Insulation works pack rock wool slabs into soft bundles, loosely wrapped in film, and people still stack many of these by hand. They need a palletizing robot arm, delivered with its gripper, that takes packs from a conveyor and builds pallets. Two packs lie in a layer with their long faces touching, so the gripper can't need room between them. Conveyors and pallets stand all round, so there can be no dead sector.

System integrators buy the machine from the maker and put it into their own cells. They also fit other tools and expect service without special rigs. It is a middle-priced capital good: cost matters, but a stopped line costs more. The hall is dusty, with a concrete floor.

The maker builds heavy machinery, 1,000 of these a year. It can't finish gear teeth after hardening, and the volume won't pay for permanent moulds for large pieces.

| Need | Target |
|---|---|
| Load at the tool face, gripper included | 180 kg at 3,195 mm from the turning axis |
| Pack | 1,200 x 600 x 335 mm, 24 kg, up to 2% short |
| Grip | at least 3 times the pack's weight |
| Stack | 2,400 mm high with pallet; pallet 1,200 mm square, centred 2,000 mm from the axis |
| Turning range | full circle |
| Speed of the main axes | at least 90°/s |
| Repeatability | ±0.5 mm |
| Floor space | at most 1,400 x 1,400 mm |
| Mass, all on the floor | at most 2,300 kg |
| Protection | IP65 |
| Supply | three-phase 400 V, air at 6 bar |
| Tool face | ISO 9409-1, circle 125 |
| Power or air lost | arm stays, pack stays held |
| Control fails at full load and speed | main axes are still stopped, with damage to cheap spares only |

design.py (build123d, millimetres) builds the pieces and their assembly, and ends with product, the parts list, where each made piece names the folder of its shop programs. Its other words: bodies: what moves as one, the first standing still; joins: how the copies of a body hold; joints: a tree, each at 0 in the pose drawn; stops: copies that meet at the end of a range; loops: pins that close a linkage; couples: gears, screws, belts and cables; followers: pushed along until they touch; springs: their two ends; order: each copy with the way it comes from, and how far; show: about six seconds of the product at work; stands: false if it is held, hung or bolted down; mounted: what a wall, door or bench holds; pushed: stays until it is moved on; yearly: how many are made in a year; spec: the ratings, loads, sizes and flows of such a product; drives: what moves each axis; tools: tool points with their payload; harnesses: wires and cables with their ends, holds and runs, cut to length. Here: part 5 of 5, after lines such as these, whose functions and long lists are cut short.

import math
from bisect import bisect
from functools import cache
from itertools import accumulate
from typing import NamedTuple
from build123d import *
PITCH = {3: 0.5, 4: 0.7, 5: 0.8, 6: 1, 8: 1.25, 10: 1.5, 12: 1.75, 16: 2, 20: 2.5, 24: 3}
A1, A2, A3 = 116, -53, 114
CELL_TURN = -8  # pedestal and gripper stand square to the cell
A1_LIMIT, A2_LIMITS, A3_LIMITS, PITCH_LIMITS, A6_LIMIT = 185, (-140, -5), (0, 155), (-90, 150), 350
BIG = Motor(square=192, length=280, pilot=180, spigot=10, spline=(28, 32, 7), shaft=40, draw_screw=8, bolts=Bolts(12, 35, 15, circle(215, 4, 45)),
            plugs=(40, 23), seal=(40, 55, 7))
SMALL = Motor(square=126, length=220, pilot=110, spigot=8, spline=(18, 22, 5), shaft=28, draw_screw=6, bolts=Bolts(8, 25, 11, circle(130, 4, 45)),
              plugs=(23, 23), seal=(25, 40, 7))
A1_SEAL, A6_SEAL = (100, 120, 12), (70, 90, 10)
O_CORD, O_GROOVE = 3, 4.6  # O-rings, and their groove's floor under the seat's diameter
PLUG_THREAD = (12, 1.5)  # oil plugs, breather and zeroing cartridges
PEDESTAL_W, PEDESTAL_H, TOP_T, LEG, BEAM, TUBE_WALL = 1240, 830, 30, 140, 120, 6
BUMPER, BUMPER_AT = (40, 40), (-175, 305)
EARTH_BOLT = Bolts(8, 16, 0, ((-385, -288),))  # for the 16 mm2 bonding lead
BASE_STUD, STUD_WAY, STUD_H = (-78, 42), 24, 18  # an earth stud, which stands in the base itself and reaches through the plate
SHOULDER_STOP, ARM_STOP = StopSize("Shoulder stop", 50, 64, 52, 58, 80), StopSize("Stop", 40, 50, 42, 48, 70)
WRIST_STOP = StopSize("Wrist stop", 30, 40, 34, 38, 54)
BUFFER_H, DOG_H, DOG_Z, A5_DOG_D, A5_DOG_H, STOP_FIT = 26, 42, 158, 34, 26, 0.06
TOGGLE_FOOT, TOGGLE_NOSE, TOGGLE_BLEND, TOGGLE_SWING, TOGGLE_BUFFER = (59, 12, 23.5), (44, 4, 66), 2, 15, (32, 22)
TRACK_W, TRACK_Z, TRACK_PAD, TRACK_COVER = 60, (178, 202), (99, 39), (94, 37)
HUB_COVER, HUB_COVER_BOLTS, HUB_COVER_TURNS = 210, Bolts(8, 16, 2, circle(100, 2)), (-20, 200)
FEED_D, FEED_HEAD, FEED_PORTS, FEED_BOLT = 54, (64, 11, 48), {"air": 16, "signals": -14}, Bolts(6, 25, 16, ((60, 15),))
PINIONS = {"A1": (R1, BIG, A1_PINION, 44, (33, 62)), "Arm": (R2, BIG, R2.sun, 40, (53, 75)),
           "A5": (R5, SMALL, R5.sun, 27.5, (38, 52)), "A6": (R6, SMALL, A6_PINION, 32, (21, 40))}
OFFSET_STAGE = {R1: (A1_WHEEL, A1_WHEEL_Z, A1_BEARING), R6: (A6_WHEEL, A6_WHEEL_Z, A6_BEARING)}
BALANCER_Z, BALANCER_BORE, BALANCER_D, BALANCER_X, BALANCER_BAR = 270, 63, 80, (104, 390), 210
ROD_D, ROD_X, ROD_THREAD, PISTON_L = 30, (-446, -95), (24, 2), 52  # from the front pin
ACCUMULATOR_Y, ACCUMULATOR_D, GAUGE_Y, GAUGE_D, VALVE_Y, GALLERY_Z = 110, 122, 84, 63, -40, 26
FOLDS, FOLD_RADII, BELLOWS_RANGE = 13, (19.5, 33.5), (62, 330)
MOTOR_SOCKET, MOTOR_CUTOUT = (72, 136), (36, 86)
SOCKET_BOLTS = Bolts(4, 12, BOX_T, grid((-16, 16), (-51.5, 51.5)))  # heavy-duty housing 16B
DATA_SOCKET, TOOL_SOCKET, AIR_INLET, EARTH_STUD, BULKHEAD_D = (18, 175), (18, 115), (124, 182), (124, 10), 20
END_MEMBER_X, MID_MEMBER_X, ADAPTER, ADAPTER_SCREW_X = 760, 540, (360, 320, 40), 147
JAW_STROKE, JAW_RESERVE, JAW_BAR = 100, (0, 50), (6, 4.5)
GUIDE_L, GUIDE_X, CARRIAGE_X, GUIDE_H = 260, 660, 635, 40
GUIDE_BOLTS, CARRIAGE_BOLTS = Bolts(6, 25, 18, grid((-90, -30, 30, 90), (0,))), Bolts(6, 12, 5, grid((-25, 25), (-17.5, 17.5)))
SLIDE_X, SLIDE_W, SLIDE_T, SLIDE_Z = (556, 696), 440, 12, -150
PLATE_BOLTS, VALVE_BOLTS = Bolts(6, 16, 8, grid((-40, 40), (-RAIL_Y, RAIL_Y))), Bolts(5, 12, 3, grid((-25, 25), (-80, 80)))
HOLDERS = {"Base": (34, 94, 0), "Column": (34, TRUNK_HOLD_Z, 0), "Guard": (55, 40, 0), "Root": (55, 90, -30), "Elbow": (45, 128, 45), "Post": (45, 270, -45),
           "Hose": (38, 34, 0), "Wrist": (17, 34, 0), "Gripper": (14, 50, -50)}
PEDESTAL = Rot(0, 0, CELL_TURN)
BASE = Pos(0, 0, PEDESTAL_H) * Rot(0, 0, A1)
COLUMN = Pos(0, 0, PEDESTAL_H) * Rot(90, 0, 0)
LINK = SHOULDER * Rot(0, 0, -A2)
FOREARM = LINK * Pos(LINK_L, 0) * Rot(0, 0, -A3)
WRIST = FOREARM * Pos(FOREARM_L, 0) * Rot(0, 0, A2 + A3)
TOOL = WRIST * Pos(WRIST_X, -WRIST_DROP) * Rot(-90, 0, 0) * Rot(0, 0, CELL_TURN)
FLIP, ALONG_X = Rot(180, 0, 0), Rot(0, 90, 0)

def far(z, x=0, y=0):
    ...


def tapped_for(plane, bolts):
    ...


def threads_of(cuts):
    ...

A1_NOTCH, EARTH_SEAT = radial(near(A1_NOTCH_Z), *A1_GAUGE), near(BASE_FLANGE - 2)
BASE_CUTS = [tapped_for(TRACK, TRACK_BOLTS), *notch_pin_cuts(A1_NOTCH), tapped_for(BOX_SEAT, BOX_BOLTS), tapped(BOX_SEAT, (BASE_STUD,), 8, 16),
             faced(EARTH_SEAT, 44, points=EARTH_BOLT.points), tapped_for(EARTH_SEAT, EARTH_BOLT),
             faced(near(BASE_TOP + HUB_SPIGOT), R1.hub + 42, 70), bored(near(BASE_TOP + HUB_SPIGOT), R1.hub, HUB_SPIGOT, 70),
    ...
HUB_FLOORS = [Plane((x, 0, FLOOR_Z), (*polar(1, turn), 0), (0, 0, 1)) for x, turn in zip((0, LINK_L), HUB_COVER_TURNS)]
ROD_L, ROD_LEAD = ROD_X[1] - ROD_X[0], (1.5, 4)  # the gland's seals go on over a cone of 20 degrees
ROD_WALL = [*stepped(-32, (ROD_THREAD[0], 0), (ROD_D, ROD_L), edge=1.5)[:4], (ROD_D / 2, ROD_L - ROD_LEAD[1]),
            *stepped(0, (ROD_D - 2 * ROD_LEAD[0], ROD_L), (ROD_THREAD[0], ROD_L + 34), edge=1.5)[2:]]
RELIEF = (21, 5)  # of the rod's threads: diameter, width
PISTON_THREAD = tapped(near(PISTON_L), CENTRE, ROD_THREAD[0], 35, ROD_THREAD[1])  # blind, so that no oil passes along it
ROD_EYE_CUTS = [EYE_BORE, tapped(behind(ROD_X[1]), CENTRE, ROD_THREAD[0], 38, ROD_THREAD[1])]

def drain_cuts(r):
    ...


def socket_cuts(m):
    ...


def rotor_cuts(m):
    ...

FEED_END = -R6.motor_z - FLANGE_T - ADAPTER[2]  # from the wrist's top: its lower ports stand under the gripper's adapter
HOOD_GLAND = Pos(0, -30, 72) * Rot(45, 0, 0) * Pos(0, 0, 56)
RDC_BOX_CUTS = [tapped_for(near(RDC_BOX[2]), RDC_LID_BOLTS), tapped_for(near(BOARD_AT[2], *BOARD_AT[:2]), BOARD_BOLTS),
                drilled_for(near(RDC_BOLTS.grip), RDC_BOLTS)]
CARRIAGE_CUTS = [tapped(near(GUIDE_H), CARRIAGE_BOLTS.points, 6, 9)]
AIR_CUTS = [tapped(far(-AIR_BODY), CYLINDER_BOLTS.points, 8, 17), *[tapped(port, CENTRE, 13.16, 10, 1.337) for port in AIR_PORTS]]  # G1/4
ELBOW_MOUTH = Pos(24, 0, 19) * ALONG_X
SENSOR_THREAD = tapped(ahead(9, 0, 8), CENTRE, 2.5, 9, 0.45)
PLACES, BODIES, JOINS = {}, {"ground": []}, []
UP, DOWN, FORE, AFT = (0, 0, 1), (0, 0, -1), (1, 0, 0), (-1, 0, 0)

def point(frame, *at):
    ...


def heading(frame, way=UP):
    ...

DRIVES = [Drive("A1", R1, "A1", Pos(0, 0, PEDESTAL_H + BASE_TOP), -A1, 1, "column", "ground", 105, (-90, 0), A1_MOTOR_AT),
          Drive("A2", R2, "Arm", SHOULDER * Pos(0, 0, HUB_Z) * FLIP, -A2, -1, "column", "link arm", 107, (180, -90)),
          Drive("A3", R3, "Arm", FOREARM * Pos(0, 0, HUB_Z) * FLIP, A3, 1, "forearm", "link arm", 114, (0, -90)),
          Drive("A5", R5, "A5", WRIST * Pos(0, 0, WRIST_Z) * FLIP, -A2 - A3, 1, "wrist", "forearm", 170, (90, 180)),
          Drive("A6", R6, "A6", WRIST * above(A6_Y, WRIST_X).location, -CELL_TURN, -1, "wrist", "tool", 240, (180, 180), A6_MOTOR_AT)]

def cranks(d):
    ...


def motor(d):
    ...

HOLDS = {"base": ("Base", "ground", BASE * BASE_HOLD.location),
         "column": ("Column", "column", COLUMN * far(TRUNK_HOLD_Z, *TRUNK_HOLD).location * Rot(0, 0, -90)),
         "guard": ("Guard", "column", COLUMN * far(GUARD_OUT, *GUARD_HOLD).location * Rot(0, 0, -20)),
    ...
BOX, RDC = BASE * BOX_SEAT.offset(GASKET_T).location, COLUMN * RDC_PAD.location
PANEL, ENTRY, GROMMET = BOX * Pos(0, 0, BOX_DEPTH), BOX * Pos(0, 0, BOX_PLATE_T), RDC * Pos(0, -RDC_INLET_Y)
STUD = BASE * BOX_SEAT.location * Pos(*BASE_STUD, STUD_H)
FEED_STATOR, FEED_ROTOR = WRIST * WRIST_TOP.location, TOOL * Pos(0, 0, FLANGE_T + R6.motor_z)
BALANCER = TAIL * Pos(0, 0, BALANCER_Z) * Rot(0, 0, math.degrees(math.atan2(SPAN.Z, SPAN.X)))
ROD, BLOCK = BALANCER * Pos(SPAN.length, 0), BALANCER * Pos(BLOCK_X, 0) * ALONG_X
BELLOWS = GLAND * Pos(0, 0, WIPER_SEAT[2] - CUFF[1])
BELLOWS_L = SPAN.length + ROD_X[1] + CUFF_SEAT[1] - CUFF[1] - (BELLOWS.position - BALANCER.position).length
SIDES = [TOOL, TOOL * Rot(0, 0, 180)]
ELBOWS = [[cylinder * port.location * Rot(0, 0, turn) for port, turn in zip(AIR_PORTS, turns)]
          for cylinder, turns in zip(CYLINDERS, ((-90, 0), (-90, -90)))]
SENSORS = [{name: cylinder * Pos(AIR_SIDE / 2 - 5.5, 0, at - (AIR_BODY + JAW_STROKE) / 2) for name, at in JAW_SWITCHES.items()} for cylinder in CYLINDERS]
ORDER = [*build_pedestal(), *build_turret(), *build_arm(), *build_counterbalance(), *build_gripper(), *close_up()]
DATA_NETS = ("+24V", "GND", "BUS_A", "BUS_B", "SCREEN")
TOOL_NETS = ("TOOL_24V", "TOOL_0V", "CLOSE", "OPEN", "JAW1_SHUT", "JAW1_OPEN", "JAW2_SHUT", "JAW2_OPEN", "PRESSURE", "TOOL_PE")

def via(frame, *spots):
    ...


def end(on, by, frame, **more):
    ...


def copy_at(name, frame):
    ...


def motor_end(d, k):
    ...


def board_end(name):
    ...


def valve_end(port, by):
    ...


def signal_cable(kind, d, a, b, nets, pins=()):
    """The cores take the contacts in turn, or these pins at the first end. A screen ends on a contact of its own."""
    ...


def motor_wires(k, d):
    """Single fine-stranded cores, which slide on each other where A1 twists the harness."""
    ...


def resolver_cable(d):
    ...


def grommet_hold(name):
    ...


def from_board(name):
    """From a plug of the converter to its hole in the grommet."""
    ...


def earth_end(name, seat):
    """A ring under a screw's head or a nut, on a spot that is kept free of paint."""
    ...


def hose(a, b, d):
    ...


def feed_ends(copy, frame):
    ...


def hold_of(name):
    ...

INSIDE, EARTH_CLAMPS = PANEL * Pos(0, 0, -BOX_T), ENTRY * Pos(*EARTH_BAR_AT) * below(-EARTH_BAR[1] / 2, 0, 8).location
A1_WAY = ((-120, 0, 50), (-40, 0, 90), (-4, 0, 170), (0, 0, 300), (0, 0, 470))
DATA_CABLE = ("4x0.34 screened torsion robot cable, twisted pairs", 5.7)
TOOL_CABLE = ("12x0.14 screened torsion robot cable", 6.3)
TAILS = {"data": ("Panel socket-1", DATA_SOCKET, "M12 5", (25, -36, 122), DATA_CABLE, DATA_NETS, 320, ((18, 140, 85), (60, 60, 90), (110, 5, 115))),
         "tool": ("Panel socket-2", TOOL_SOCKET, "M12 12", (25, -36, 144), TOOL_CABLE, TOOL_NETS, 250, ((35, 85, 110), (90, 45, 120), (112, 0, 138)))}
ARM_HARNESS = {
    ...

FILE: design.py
    "ends": {"drives": end("Motor inlet-1", "heavy-duty 26", INSIDE * Pos(*MOTOR_SOCKET) * FLIP, row=heading(BOX, (0, 1, 0)), amps=40, mm2=10,
                           fitted_in_place=True),
             "air": end("Air inlet-1", "fitting", PANEL * Pos(*AIR_INLET, -16) * FLIP, fitted_in_place=True),
             **{name: {"by": plug, "at": point(BOX, *at), "out": heading(BOX, AFT), "mates": f"{name.title()} tail.plug"}
                for name, (_, _, plug, at, *_) in TAILS.items()},
             "earth bar": end("Earth bar-1", "ferrule", EARTH_CLAMPS, row=heading(BOX, FORE), pitch=9),
             "cover earth": earth_end("Screw M8x20", INSIDE * Pos(*EARTH_STUD) * Rot(0, 0, 180) * FLIP),
             "base earth": earth_end("Earth stud", STUD * Rot(0, 0, 90)),
             "link earth": earth_end("Screw M8x16", LINK * HUB_FLOORS[0].location * Pos(*HUB_COVER_BOLTS.points[1],
                                                                                        HUB_COVER_BOLTS.grip) * Rot(0, 0, 25)),
             "data board": board_end("data"), **feed_ends("Feed-through stator-1", FEED_STATOR * Pos(0, 0, FEED_HEAD[2] + 10)),
             **{f"{d.name} power": motor_end(d, 0) for d in DRIVES}, **{f"{d.name} resolver": motor_end(d, 1) for d in DRIVES[2:]},
             **{f"{d.name} board": board_end(d.name) for d in DRIVES[2:]}},
    "holds": {**{name: hold_of(name) for name in list(HOLDS)[:-1]},
              "entry": {"by": "Cable entry-1", "at": point(ENTRY, 0, 0, 2), "along": heading(ENTRY, DOWN)},
              **{f"{name} grommet": grommet_hold(name) for name in ("A3", "A5", "A6", "data")},
              "well": {"at": point(COLUMN, -190, 535, 88), "along": heading(COLUMN, (-1, -0.6, 0))}},
    "runs": [["earth bar", 560, *via(BOX, (-110, 100, 50), (-90, 170, 130), (-30, 130, 150), (-10, 50, 152), (60, 15, 156)), "cover earth"],
             ["earth bar", 95, "base earth"], ["root", 225, *via(LINK, (95, 10, 250)), "link earth"],
             {"via": ["drives", 570, *via(BOX, (10, 172, 42), (-80, 165, 70), (-122, 100, 112), (-100, 35, 132), (-45, 10, 115), (0, 0, 45)), "entry"],
              "cover": "ties"},
             {"via": ["earth bar", 210, *via(BOX, (0, 4, 50), (0, 0, 24)), "entry"], "cover": "ties"},
             *[[name, length, *via(BOX, (x, -30, z), (-10, -8, 52)), "entry"] for name, length, x, z in (("data", 185, -55, 92), ("tool", 205, -60, 105))],
             ["air", 540, *via(BOX, (126, 165, 75), (128, 80, 35), (120, -15, 45), (75, -15, 100), (20, -4, 85)), "entry"],
             {"via": ["entry", 172, "base", 822, *via(BASE, *A1_WAY), "column"], "cover": "braid"},
             {"via": ["column", 390, *via(COLUMN, (45, 775, 15), (100, 715, 45), (50, 648, 66)), "A1 power"], "cover": "braid"},
             {"via": ["column", 380, *via(COLUMN, (45, 780, -25), (105, 715, -60), (165, 660, -90)), "A2 power"], "cover": "braid"},
             [*from_board("data"), 505, *via(COLUMN, (30, 540, -140), (10, 700, -100), (5, 775, -50)), "column"],
             {"via": ["column", 475, *via(COLUMN, (-45, 795, 52), (-90, 720, 108), (-108, 615, 112)), "well"], "cover": "braid"},
             *[[*from_board(d.name), 625, *via(COLUMN, (70, 490, -70), (62, 480, 50), (-50, 490, 85), (-130, 545, 88)), "well"] for d in DRIVES[2:]],
             {"via": ["well", 615, *via(COLUMN, (-305, 465, 88), (-400, 430, 150), (-465, 445, 270), (-420, 455, 365)), "guard"], "cover": "braid"},
             {"via": ["guard", 920, *via(COLUMN, (-160, 465, 410), (15, 430, 450), (190, 470, 440), (310, 590, 375)), "root"],
              "cover": "conduit 42"},
             {"via": ["root", 1270, *via(LINK, (300, 0, 270), (900, 20, 262), (1190, 22, 266)), "elbow"], "cover": "conduit 34"},
             {"via": ["elbow", 430, *via(LINK, (1385, -115, 460)), "post"], "cover": "conduit 34"},
             *[{"via": ["post", length, *via(FOREARM, (310, 160, 290), (270, 200, 80), (200, 150, -55), (135, y, -90)), name], "cover": "braid"}
               for name, length, y in (("A3 power", 700, 50), ("A3 resolver", 730, 20))],
             {"via": ["post", 378, "middle", 530, "knuckle", 590, *via(WRIST, (40, 20, 215), (230, -25, 215)), "wrist"], "cover": "conduit 29"},
             {"via": ["wrist", 200, "motors"], "cover": "braid"},
             {"via": ["motors", 245, *via(WRIST, (165, -62, -185)), "A5 power"], "cover": "braid"},
             {"via": ["motors", 380, *via(WRIST, (180, -45, -220), (190, 12, -290)), "A6 power"], "cover": "braid"},
             ["motors", 300, *via(WRIST, (165, -55, -210)), "A5 resolver"],
             ["motors", 355, *via(WRIST, (170, -15, -180), (175, 70, -255)), "A6 resolver"],
             ["wrist", 275, *via(FEED_STATOR, (40, -48, 40), (75, -12, 65), (60, 5, 120)), "feed air"],
             ["wrist", 345, *via(FEED_STATOR, (38, -45, 44), (75, 0, 80), (45, 15, 165)), "feed signals"]],
    "wires": [*[wire for k, d in enumerate(DRIVES) for wire in motor_wires(k, d)],
              *[["PE", f"earth bar.{clamp}", to, "10 mm2 flex green-yellow"]
                for clamp, to in enumerate(("link earth.1", "base earth.1", "cover earth.1", "drives.26"), len(DRIVES) + 1)]],
    "cables": [*map(resolver_cable, DRIVES[2:]), hose("air", "feed air", 8),
               signal_cable(*DATA_CABLE, "data", "data board", DATA_NETS), signal_cable(*TOOL_CABLE, "tool", "feed signals", TOOL_NETS)]}
GRIPPER_HARNESS = {
    "name": "Gripper",
    "ends": {**feed_ends("Feed-through rotor-1", FEED_ROTOR * Rot(0, 0, -90) * far(FEED_END - 10).location),
             "valves": valve_end("io", "M12 12"), "supply": valve_end("p", "fitting")},
    "holds": {"gripper": hold_of("gripper")},
    "runs": [["feed air", 270, *via(TOOL, (60, -8, -150)), "gripper"], ["feed signals", 245, *via(TOOL, (60, 8, -160)), "gripper"],
             ["gripper", 235, "valves"], ["gripper", 270, "supply"]],
    "cables": [hose("feed air", "supply", 8), signal_cable("12x0.14 robot cable", 6.3, "feed signals", "valves", TOOL_NETS)]}
HARNESSES = [ARM_HARNESS, GRIPPER_HARNESS]
for name, (socket, socket_at, plug, at, cable, nets, length, spots) in TAILS.items():
    HARNESSES.append({"name": f"{name.title()} tail", "after": "Lock nut-1",
                      "ends": {"socket": end(socket, "solder", PANEL * Pos(*socket_at, -16) * FLIP),
                               "plug": {"by": plug, "at": point(BOX, *at), "out": heading(BOX, FORE), "mates": f"Arm.{name}"}},
                      "runs": [["socket", length, *via(BOX, *spots), "plug"]], "cables": [signal_cable(*cable, "socket", "plug", nets)]})
for d, length, spots in ((DRIVES[0], 460, ((60, 560, -120), (45, 665, 20))), (DRIVES[1], 385, ((70, 560, -165), (190, 670, -160)))):
    a, b = f"{d.name} board", f"{d.name} resolver"
    HARNESSES.append({"name": b, "after": "@gripper", "ends": {a: board_end(d.name), b: motor_end(d, 1)},
                      "holds": {f"{d.name} grommet": grommet_hold(d.name)}, "runs": [[*from_board(d.name), length, *via(COLUMN, *spots), b]],
                      "cables": [resolver_cable(d)]})
# To each cylinder: the free length and the way of its two hoses, and of its two switches' leads
JAW_HOSES = {1: ((235, (295, 130, -35)), (240, (260, 118, 10))), 2: ((840, (230, -140, -110), (-200, -135, -125)), (635, (230, -120, -80)))}
JAW_LEADS = {1: ((225, (280, 135, -30)), (235, (305, 132, -35))), 2: ((275, (215, -115, -50)), (275, (215, -135, -50)))}
SWITCH_PINS = (1, 4)  # of a three-pole M8 plug, IEC 61076-2-104: +24 V and signal; 3, its 0 V, stays free
LEAD_MOUNTS = {"shut": (-136, 175), "open": (-148, 270)}  # those of jaw 2 are taped along the adapter: where, and the length from there on
for k, hoses in JAW_HOSES.items():
    for port, elbow, (length, *spots) in zip("ab", ELBOWS[k - 1], hoses):
        cylinder = end(copy_at("Air elbow", elbow), "fitting", elbow * ELBOW_MOUTH)
        HARNESSES.append({"name": f"Jaw {k} hose {port}", "after": f"@jaw {k} cylinder",
                          "ends": {"valve": {**valve_end(f"{port}{k}", "fitting"), "after": "@gripper"}, "cylinder": cylinder},
                          "runs": [["valve", length, *via(TOOL, *spots), "cylinder"]], "cables": [hose("valve", "cylinder", 6)]})
    for (state, sensor), (lead, spot), (y, rest) in zip(SENSORS[k - 1].items(), JAW_LEADS[k], LEAD_MOUNTS.values()):
        mounts = {name: {"by": "tape", "on": "Adapter plate-1", "at": point(TOOL, x, y, -ADAPTER[2] - 1.6), "along": heading(TOOL, AFT)}
                  for name, x in (("near mount", 130), ("far mount", -130)) if k == 2}
        HARNESSES.append({"name": f"Jaw {k} {state} sensor", "holds": mounts,
                          "ends": {"valve": valve_end(f"{state}{k}", "M8 3"),
                                   "sensor": end(copy_at("Jaw sensor", sensor), "lead", sensor * Pos(9, 0) * ALONG_X)},
                          "runs": [["valve", lead, *via(TOOL, spot), *["near mount", 270, "far mount", rest] * bool(mounts), "sensor"]],
                          "cables": [signal_cable("2x0.14 cable", 3, "valve", "sensor", ("TOOL_24V", f"JAW{k}_{state.upper()}"), SWITCH_PINS)]})


def to_cabinet(name, kind, d, start, length, x, *spots):
    """A line that leaves the base, hangs over the pedestal's edge and goes on in a floor duct."""
    edge = -PEDESTAL_W / 2 - 5
    way = via(PEDESTAL, *spots, (x, edge + 10, PEDESTAL_H + 16), (x, edge - 50, PEDESTAL_H - 160))
    return {"name": name, "ends": {"robot": start, "cabinet": {"by": "open", "at": point(PEDESTAL, x - 15, edge - 20, 5), "out": list(UP)}},
            "runs": [["robot", length, *way, "cabinet"]], "cables": [{"kind": kind, "d": d, "from": "robot", "to": "cabinet"}]}


def panel_end(copy, by, at):
    return end(copy, by, PANEL * Pos(*at, 26), keyed="coded inserts")


HOOD_END = end("Motor inlet-1", "heavy-duty 26", PANEL * Pos(*MOTOR_SOCKET) * HOOD_GLAND, drawn="Motor plug-1")
EARTH_LUG = BASE * EARTH_SEAT.location * Pos(*EARTH_BOLT.points[0]) * Rot(0, 0, 180)
EARTH_END = {**earth_end("Screw M8x16", EARTH_LUG), "out": heading(EARTH_LUG, (8, 0, 1))}
HARNESSES += [to_cabinet("Motor line", "screened cable of 26 cores: 7 of 10, 3 of 6, 6 of 1.5 and 10 of 0.75 mm2", 28, HOOD_END, 1110, 480),
              to_cabinet("Data line", "4x0.5 screened cable", 9, panel_end("Panel socket-1", "M23 12", DATA_SOCKET), 1175, 442, (375, -590, 1020)),
              to_cabinet("Tool line", "10x0.34 cable", 8, panel_end("Panel socket-2", "M23 12", TOOL_SOCKET), 1120, 430, (368, -585, 970)),
              to_cabinet("Air line", "yellow PU hose 12x8", 12, panel_end("Air inlet-1", "fitting", AIR_INLET), 1230, 512, (490, -490, 1030)),
              to_cabinet("Earth line", "1x16 green-yellow cable", 8, EARTH_END, 1385, 526, (530, -330, 845))]


# ---------------------------------------------------------------- pieces
ORANGE, GREY, GREEN, YELLOW, BLACK = "#d9502e paint", "#45474b paint", "#5f9459 paint", "#d6b82c paint", "#19191b paint"
S235, S355, C45, CRMO, GEAR_STEEL = "mild steel S235", "structural steel S355", "steel C45", "alloy steel 42CrMo4", "case-hardening steel 16MnCr5"
MADE = [("ductile iron", GREY, "Base"), ("ductile iron", ORANGE, "Rotating column, Link arm"), ("aluminium A356", ORANGE, "Forearm, Wrist housing"),
        (GEAR_STEEL, "steel", "A1 pinion, Arm pinion, A5 pinion, A6 pinion, Round locating pin, Flatted locating pin"),
        (CRMO, "steel", "A1 centre gear, A6 centre gear, A1 wheel, A6 wheel"), ("aluminium A356", GREY, "Box cover"),
        (S355, "steel", "A1 cable tube, A6 cable tube"), (CRMO, "chrome", "Piston rod"),
        (CRMO, "blackened steel", "Tool flange, Tail pin, Ear pin, Shoulder stop pin, Stop pin, Wrist stop pin, Shoulder dog, Stop dog, Notch pin"),
        (CRMO, YELLOW, "Stop toggle"), (S355, "blackened steel", "Column dog"), (S355, GREY, "Track cover"),
        (C45, "blackened steel", "Eye spacer"), ("ductile iron", "steel", "Piston"), ("ductile iron", BLACK, "Gland"),
        (S355, BLACK, "Balancer barrel, Barrel end, Rear eye, Balancer head, Rod eye, Hose guard"), (S355, GREEN, "Top plate"),
        (S235, BLACK, "Pin keeper, Pin cap, Pad plate"), (S235, ORANGE, "Hub cover, Knuckle cover"), (S235, GREY, "Box plate"),
        (S235, GREEN, "Foot plate, Pedestal leg, Pedestal beam, Pedestal bearer, Gusset, Hand hole lid"), (S235, YELLOW, "Jaw, Jaw head"),
        (S235, "zinc steel", "Valve plate, Long push rod, Short push rod, Centring ring"),
        ("aluminium 6063-T6", "aluminium", "Gripper rail, End member, Middle member"),
        ("aluminium 6061-T6", "aluminium", "Adapter plate, Slide plate, Cylinder mount, Drive lug"),
        ("foam", "black rubber", "Box gasket"), ("rubber EPDM", "black rubber", "Cover gasket, Jaw pad"), ("FR4", "#1d6b3a plastic", "Converter board")]
PIECES = {name: {"folder": name.lower().replace(" ", "_"), "material": material, "finish": finish}
          for material, finish, names in MADE for name in names.split(", ")}


def thread(d, pitch, z0, z1, male=True, at=(0, 0)):
    return {"male": male, "d": d, "pitch": pitch, "from": [*at, z0], "to": [*at, z1]}


def buy(name, sold_as, grams, finish="steel", material="steel", *threads):
    PIECES[name] = {"bought": sold_as, "grams": round(grams), "finish": finish, "material": material,
                    **({"threads": list(threads)} if threads else {})}


for name, threads in (("Base", threads_of(BASE_CUTS)), ("Rod eye", threads_of(ROD_EYE_CUTS)),
                      ("Piston", threads_of([PISTON_THREAD])),
                      ("Piston rod", [thread(*ROD_THREAD, -RELIEF[1], ROD_WALL[0][1]),
                                      thread(*ROD_THREAD, ROD_L + RELIEF[1], ROD_WALL[-1][1])])):
    PIECES[name]["threads"] = threads
for name in PLACES:
    if name.startswith("Screw"):
        PIECES[name] = {"bought": name.replace("Screw", "ISO4762")}
    if name.startswith("O-ring"):
        PIECES[name] = {"bought": f"ORING {int(name.split()[1]) - O_GROOVE:g}x{O_CORD}"}
PIECES.update({name: {"bought": size} for name, size in (("Base bolt", "ISO4017 M24x65"), ("Base washer", "ISO7089 M24"), ("Nut M8", "ISO4032 M8"),
                                                         ("Hub washer", "ISO7089 M10"), ("Dowel", "ISO2338 10x24"), ("Sensor screw", "ISO4026 M2.5x8"),
                                                         ("Box spacer", "ISO7089 M10"), ("Washer M8", "ISO7089 M8"), ("Drive pin", "ISO2338 5x12"))})

for d in DRIVES:
    r = d.reducer
    unit = f"{'hollow ' * bool(r.gear_seat)}two-stage cycloidal reducer with main bearings, {r.rated} N m, {r.pins} pins"
    buy(f"{d.name} reducer case", unit, 210 * r.kg, "blackened steel", "steel", *threads_of(drain_cuts(r)))
    buy(f"{d.name} reducer carrier", unit, 460 * r.kg, "steel", "steel", *threads_of([tapped_for(far(0), r.hub_bolts)]))
    for part, share in (("main bearing", 30), ("cycloid disc", 100), ("crankshaft", 170 * r.journal / r.hub)):
        buy(f"{d.name} {part}", unit, share * r.kg)
    buy(f"{d.name} output seal", unit, r.hub / 2, "black rubber", "rubber FKM")
for axis, bearing, grams, seal in (("A1", "61824 C3, 120 x 150 x 16", 650, A1_SEAL), ("A6", "61816 C3, 80 x 100 x 10", 150, A6_SEAL)):
    buy(f"{axis} tube seal", "rotary shaft seal {} x {} x {}, type A, FKM".format(*seal), 0.9 * seal[0], "black rubber", "rubber FKM")
    for part in ("outer", "inner"):
        buy(f"{axis} gear bearing {part} ring", f"deep groove ball bearing {bearing}", grams / 2)
        buy(f"Eye bearing {part} ring", "sealed double row roller bearing NNF 5008, 40 x 68 x 38", 280)
for size, m, kg, rating in (("Arm", BIG, 30, "36 N m at 26 A, 108 N m peak"), ("Wrist", SMALL, 12, "11 N m at 8 A, 35 N m peak")):
    unit = f"AC servo motor 400 V, {rating}, 5000 rpm, with oil-tight flange and FKM shaft seal, 24 V holding brake, resolver and temperature sensor"
    buy(f"{size} motor seal", unit, m.seal[0] / 3, "black rubber", "rubber FKM")
    buy(f"{size} motor housing", unit, 260 * kg, BLACK, "aluminium", *threads_of(socket_cuts(m)))
    buy(f"{size} motor rotor", unit, 220 * kg, "steel", "steel", *threads_of(rotor_cuts(m)))
    for plug in m.plugs:
        buy(f"{size} motor socket M{plug}", unit, plug ** 2 / 7.5, "nickel", "zinc", thread(BULKHEAD_D, 1.5, 0, -7))
    for part, share, finish in (("stator", 360, "copper"), ("brake", 120, "steel"), ("resolver", 12, "steel"), ("bearing", 14, "steel")):
        buy(f"{size} motor {part}", unit, share * kg, finish)
for kind, (bore, reach, _) in HOLDERS.items():
    buy(f"{kind} holder", f"hinged steel hose clamp {bore} with swivel foot, on a hexagon spacer M8, {reach} high", 2 * (bore + reach),
        "zinc steel", "steel", thread(8, PITCH[8], 0, -13))
buy("Oil plug", "magnetic screw plug DIN 908 M12x1.5 with sealing ring", 14, "zinc steel", "steel", thread(*PLUG_THREAD, 0, -11))
buy("Zeroing cartridge", "gauge cartridge M12x1.5 with sprung feeler and cap", 40, "zinc steel", "steel", thread(*PLUG_THREAD, 0, -10))
buy("Bumper", "polyurethane buffer {} x {} with a stud M8 x 12".format(*BUMPER), 70, "#d6b82c plastic", "TPU", thread(8, PITCH[8], 0, -12))
buy("Toggle buffer", "polyurethane rod {}, 95 Shore A, {} long".format(*TOGGLE_BUFFER), 22, "black rubber", "TPU")
for size in (SHOULDER_STOP, ARM_STOP, WRIST_STOP):
    buy(f"{size.name} buffer", f"polyurethane tube {size.buffer} x {size.body}, 95 Shore A, {BUFFER_H} long", (size.buffer ** 2 - size.body ** 2) / 40,
        "black rubber", "TPU")
buy("Wheel key", "parallel key DIN6885 A 6 x 6 x 14, steel C45", 4)
FEED = "rotary feed-through IP65 with a ground shank 60 s6: one air passage for hose 8, 10 bar, and a slip ring of 12 circuits, 24 V 1.5 A, with M12 sockets"
buy("Feed-through stator", FEED, 260, BLACK, "aluminium")
buy("Feed-through rotor", FEED, 1100, "aluminium", "aluminium")
buy("Floor anchor", "chemical anchor bolt M20", 120, "zinc steel")
buy("Accumulator", "hydraulic diaphragm accumulator 0.75 l, 330 bar, nitrogen", 4000, BLACK, "steel", thread(18, 1.5, 0, -12))
buy("Gauge case", "pressure gauge 63, 400 bar", 180, "stainless steel", "steel", thread(*PLUG_THREAD, 0, -10))
buy("Gauge dial", "pressure gauge 63, 400 bar", 15, "white paint", "aluminium")
buy("Filling valve", "hydraulic filling check valve M12x1.5 with cap", 60, "zinc steel", "steel", thread(*PLUG_THREAD, 0, -10))
buy("Grease nipple", "grease nipple DIN 71412 M8x1", 6, "zinc steel", "steel", thread(8, 1, 0, -6))
buy("Piston seal", "piston seal 63 x 53 x 8", 9, "black rubber", "rubber NBR")
buy("Rod seal", "hydraulic rod seal 30 x 40 x 7, polyurethane u-cup, 400 bar", 4, "black rubber", "TPU")
buy("Rod wiper", "metal-cased rod wiper 30 x 40 x 7", 9, "black rubber", "rubber NBR")
buy("Rod bush", "wrapped plain bush 30 x 34 x 20, steel with PTFE lining", 30)
buy("Back-up ring", "endless back-up ring 59.4 x 64 x 1.4, polyurethane of 55 Shore D, 400 bar", 1, "black rubber", "TPU")
buy("Guide strip", "piston guide tape 9.6 x 2.5, PTFE with bronze, 188 long", 14, "#6b5a3c plastic", "PTFE")
buy("Bursting disc", "bursting disc plug M12x1.5, relieves at 300 bar", 30, "zinc steel", "steel", thread(*PLUG_THREAD, 0, -10))
buy("Breather", "filter breather M12x1.5 with water-repellent membrane, IP66", 25, "nickel", "brass", thread(*PLUG_THREAD, 0, -10))
for name, sizes, grams in (("Gland clamp", "40 to 60", 22), ("Rod clamp", "32 to 50", 20)):
    buy(name, f"worm-drive hose clip DIN 3017, {sizes}, 9 wide", grams, "stainless steel", "stainless steel 304")
for name, grams in (("Bellows", 86), ("Bellows cuff", 5)):
    buy(name, "rod bellows 72 of {} folds with cuffs 50 and 36, {} to {} long".format(FOLDS, *BELLOWS_RANGE), grams, "black rubber", "rubber CR")
buy("Converter box", "die-cast enclosure 212 x 146 x 60, IP65, drilled by its maker, with four standoffs", 860, BLACK, "aluminium",
    *threads_of(RDC_BOX_CUTS))
buy("Cable grommet", "slit multiple cable grommet 44, for six cables of 5 to 6", 18, "black rubber", "rubber EPDM")
buy("Converter lid", "enclosure lid 212 x 146 with gasket", 330, BLACK, "aluminium")
INLET = "heavy-duty bulkhead housing 16B, IP65, with seal and two clip-on locking levers, 25 contacts and earth, 690 V, 40 A on the power contacts"
buy("Motor inlet", INLET, 220, "light grey paint", "aluminium", *[thread(4, PITCH[4], 0, 9, False, at) for at in SOCKET_BOLTS.points])
buy("Inlet seal", INLET, 3, "black rubber", "rubber NBR")
buy("Locking lever", INLET, 30, "stainless steel", "stainless steel 304")
buy("Motor plug", "heavy-duty hood 16B, IP65, with angled entry and four pegs", 380, "light grey paint", "aluminium")
buy("Cable entry", "split cable entry gland 60, IP65, with slit multiple grommet and strain relief", 110, "black plastic", "PA6")
buy("Earth bar", "earth terminal bar with nine screw clamps to 10 mm2", 100, "brass", "brass")
buy("Earth stud", "earthing stud M8 at both ends, with a hexagon 17 x 18", 45, "zinc steel", "steel", thread(8, PITCH[8], 0, -13),
    thread(8, PITCH[8], STUD_H, STUD_H + 14))
buy("Panel socket", "M23 panel receptacle, 12 contacts, with O-ring", 60, "nickel", "zinc", thread(BULKHEAD_D, 1.5, 0, -16))
buy("Air inlet", "reducing bulkhead push-in fitting, hose 12 outside to hose 8 inside, with O-ring", 55, "nickel", "brass", thread(BULKHEAD_D, 1.5, 0, -16))
buy("Lock nut", "lock nut M20x1.5", 8, "nickel", "brass", thread(BULKHEAD_D, 1.5, 0, 5, False))
GUIDE = "profile rail and carriage 25, long, 260 long, 32.7 kN"
AIR_CYLINDER = "ISO air cylinder 50 x 100, magnetic piston, 1178 N at 6 bar, with two reed switches"
buy("Guide rail", GUIDE, 770)
buy("Guide carriage", GUIDE, 690, "steel", "steel", *threads_of(CARRIAGE_CUTS))
buy("Slot bar", "slot bar 10, four M6", 250, "zinc steel", "steel", *[thread(6, PITCH[6], 0, -8, False, at) for at in GUIDE_BOLTS.points])
buy("Slot nut", "slot nut 10, M6", 22, "zinc steel", "steel", thread(6, PITCH[6], 0, -8, False))
buy("Air cylinder", AIR_CYLINDER, 1135, "aluminium", "aluminium", *threads_of(AIR_CUTS))
buy("Air piston", AIR_CYLINDER, 615, "chrome", "steel", thread(16, 1.5, 37, 69))
buy("Jaw sensor", AIR_CYLINDER, 10, "black plastic", "PA6", *threads_of([SENSOR_THREAD]))
buy("Air elbow", "push-in elbow G1/4 for hose 6, with throttle", 30, "nickel", "brass", thread(13.16, 1.337, 0, -8))
buy("Valve terminal", "valve terminal 24 V 3 W, two bistable 5/2 valves, inlet check valve, one regulator, pressure switch, four inputs", 1500,
    "#8b8f94 plastic", "aluminium", *threads_of([tapped_for(far(0), VALVE_BOLTS)]))
buy("Rock wool pack", "wrapped pack of rock wool slabs 1200 x 600", 24000, "#e6e4e8 plastic", "mineral wool")
PIECES["Rock wool pack"]["prop"] = True


# ---------------------------------------------------------------- joints and drives
def hinge(name, on, moves, frame, way=UP, **more):
    return {"name": name, "type": "hinge", "on": on, "moves": moves, "at": point(frame), "axis": heading(frame, way), **more}


# The ranges are the controller's; the buffers of A1, A2, A3 and A5 stand about a degree beyond them.
PITCH_NOW = A2 + A3
JOINTS = [hinge("A1", "ground", "column", DRIVES[0].case, range=[A1 - A1_LIMIT, A1 + A1_LIMIT]),
          hinge("A2", "column", "link arm", DRIVES[1].case, range=[limit - A2 for limit in A2_LIMITS]),
          hinge("A3", "link arm", "forearm", DRIVES[2].case, range=[limit - A3 for limit in A3_LIMITS]),
          hinge("A5", "forearm", "wrist", DRIVES[3].case, range=[PITCH_NOW - limit for limit in reversed(PITCH_LIMITS)]),
          hinge("A6", "wrist", "tool", DRIVES[4].case, range=[-A6_LIMIT - CELL_TURN, A6_LIMIT - CELL_TURN]),
          hinge("toggle", "ground", "toggle", BASE * Pos(0, 0, TRACK_Z[0]), DOWN, range=[0, 2 * TOGGLE_SWING]),
          hinge("balancer", "column", "balancer", BALANCER),
          hinge("piston", "balancer", "piston", BALANCER, FORE, type="slide")]
COUPLES, SERVOS = [], []
STOPS = [{"joint": "toggle", "at": 2 * TOGGLE_SWING * k, "between": ["Stop toggle-1", f"Toggle buffer-{k + 1}"]} for k in range(2)]
for d in DRIVES:
    a, r = d.name, d.reducer
    rotor, pinion, _ = BODIES[f"{a} rotor"]
    sun, sun_copy = (f"{a} centre gear", f"{a} centre gear-1") if r.gear_seat else (f"{a} rotor", pinion)
    JOINTS.append(hinge(f"{a} rotor", d.housing, f"{a} rotor", motor(d)))
    for k, place in enumerate(cranks(d), 1):
        JOINTS.append(hinge(f"{a} crank {k}", d.output, f"{a} crank {k}", place))
        COUPLES.append({"follows": f"{a} crank {k}", "drive": f"{a} disc 1", "ratio": -1, "between": [f"{a} crankshaft-{k}", f"{a} cycloid disc-1"],
                        "unit": True})
    for k, throw in ((1, r.throw), (2, -r.throw)):
        JOINTS.append(hinge(f"{a} disc {k}", f"{a} crank 1", f"{a} disc {k}", cranks(d)[0] * Pos(throw, 0)))
        COUPLES.append({"follows": f"{a} disc {k}", "drive": a, "ratio": -d.sense * r.pins,
                        "between": [f"{a} cycloid disc-{k}", f"{a} reducer {'case' if d.sense > 0 else 'carrier'}-1"], "unit": True})
    COUPLES.append({"follows": sun, "drive": f"{a} crank 1", "ratio": -r.spur / r.sun - 1 / r.pins, "between": [sun_copy, f"{a} crankshaft-1"],
                    "planet": True})
    if r.gear_seat:
        JOINTS.append(hinge(sun, d.housing, sun, d.case))
        COUPLES.append({"follows": f"{a} rotor", "drive": sun, "ratio": -OFFSET_STAGE[r][0] / PINIONS[d.pinion][2], "between": [pinion, f"{a} wheel-1"]})
    SERVOS.append({"joint": a, "by": [rotor.replace("rotor", "stator"), rotor], "rated": r.rated, "peak": 2.5 * r.rated, "speed": d.speed,
                   "brake": True})
for k, side, reserve, bar in zip((1, 2), SIDES, JAW_RESERVE, JAW_BAR):
    ends = [-reserve, JAW_STROKE - reserve]  # of the empty gripper
    JOINTS.append(hinge(f"jaw {k}", "tool", f"jaw {k}", side * Pos(CARRIAGE_X, 0, SLIDE_Z), FORE, type="slide", range=ends))
    STOPS += [{"joint": f"jaw {k}", "at": at, "between": [f"Air piston-{k}", f"Air cylinder-{k}"]} for at in ends]
    SERVOS.append({"joint": f"jaw {k}", "by": [f"Air cylinder-{k}", f"Air piston-{k}"], "rated": 165 * bar, "peak": 196 * bar, "speed": 300})

product = {
    "name": "Five-axis palletizing robot",
    "yearly": 1000,
    "pieces": PIECES,
    "bodies": BODIES,
    "joins": JOINS,
    "joints": JOINTS,
    "stops": STOPS,
    "couples": COUPLES,
    "loops": [{"between": ["piston", "link arm"], "at": point(ROD), "axis": heading(ROD)}],
    "followers": [{"joint": "toggle", "between": ["Stop toggle-1", "Column dog-1"], "pushed": True}],
    "springs": [{"copy": "Bellows-1", "from": ["balancer", point(BELLOWS)], "to": ["piston", point(BELLOWS, 0, 0, BELLOWS_L)]}],
    # Ratings are the reducers'. Motor x ratio x 0.8 gives 7,200, 7,400, 6,900, 1,290 and 800 N m.
    "drives": SERVOS,
    "tools": [{"on": "Tool flange-1", "at": point(TOOL), "payload_kg": 180}],
    "order": ORDER,
    # Supply: the cabinet, which stands apart, takes 3 x 400 V and holds the five servo amplifiers on a 600 V link.
    # Motors: A1 to A3 take 14, 24 and 18 A (60 A peak) on 6, 10 and 10 mm2, A5 and A6 7.5 and 5 A (19 A peak) on 1.5 mm2, each from its own amplifier
    # through the motor inlet. They give their standstill torque without end, and that torque at full speed for the length of a move.
    # Brakes: 24 V, 1.2 A each, from the amplifiers' brake outputs, on two cores beside the motor's. They close without current.
    # Resolvers and winding sensors: J1 to J5 of the converter board, which takes 24 V 0.5 A and RS-485 through the data socket, and makes 12 V and 3.3 V.
    # Gripper: 24 V 0.3 A, two valve outputs, four reed switches and the pressure switch go through the tool socket; air at 6 bar through the air inlet.
    # Both cross A6 in the feed-through, and are unplugged under it when the gripper comes off.
    # Earth: 16 mm2 to the bolt in the base. The bar in the junction box joins base, motor line, the five motors, link arm and box cover.
    # Stop: the buttons on pendant and fence open the cabinet's safety circuit, which cuts amplifiers and brake supply. The arm has no fan.
    "harnesses": HARNESSES,
    "show": [{"move": {"A2": -22, "A3": -6, "A5": 28}, "seconds": 1.2},
             {"move": {"A1": 110, "A2": -8, "A3": -32, "A5": 40, "A6": -200}, "seconds": 2.2},
             {"move": {"A2": 20, "A3": -36, "A5": 16}, "seconds": 1.6},
             {"move": {"jaw 1": 98, "jaw 2": 48}, "seconds": 1}],
    "stands": False,
    "mounted": [f"{name}-{k}" for name in ("Foot plate", "Floor anchor") for k in range(1, 5)],
    "spec": {"grams": 1898000, "volts": 400, "ip": 65, "mates": [["Tool flange-1", "PCD 125"]],
             "loads": [{"in": "Balancer barrel-1", "bar": BALANCER_BAR}],
             "flows": [{"of": "oil", "bar": BALANCER_BAR, "in": point(BLOCK, 0, ACCUMULATOR_Y, GALLERY_Z),
                        "out": point(BLOCK, 0, -ACCUMULATOR_Y, GALLERY_Z), "bore": 8}]},
}
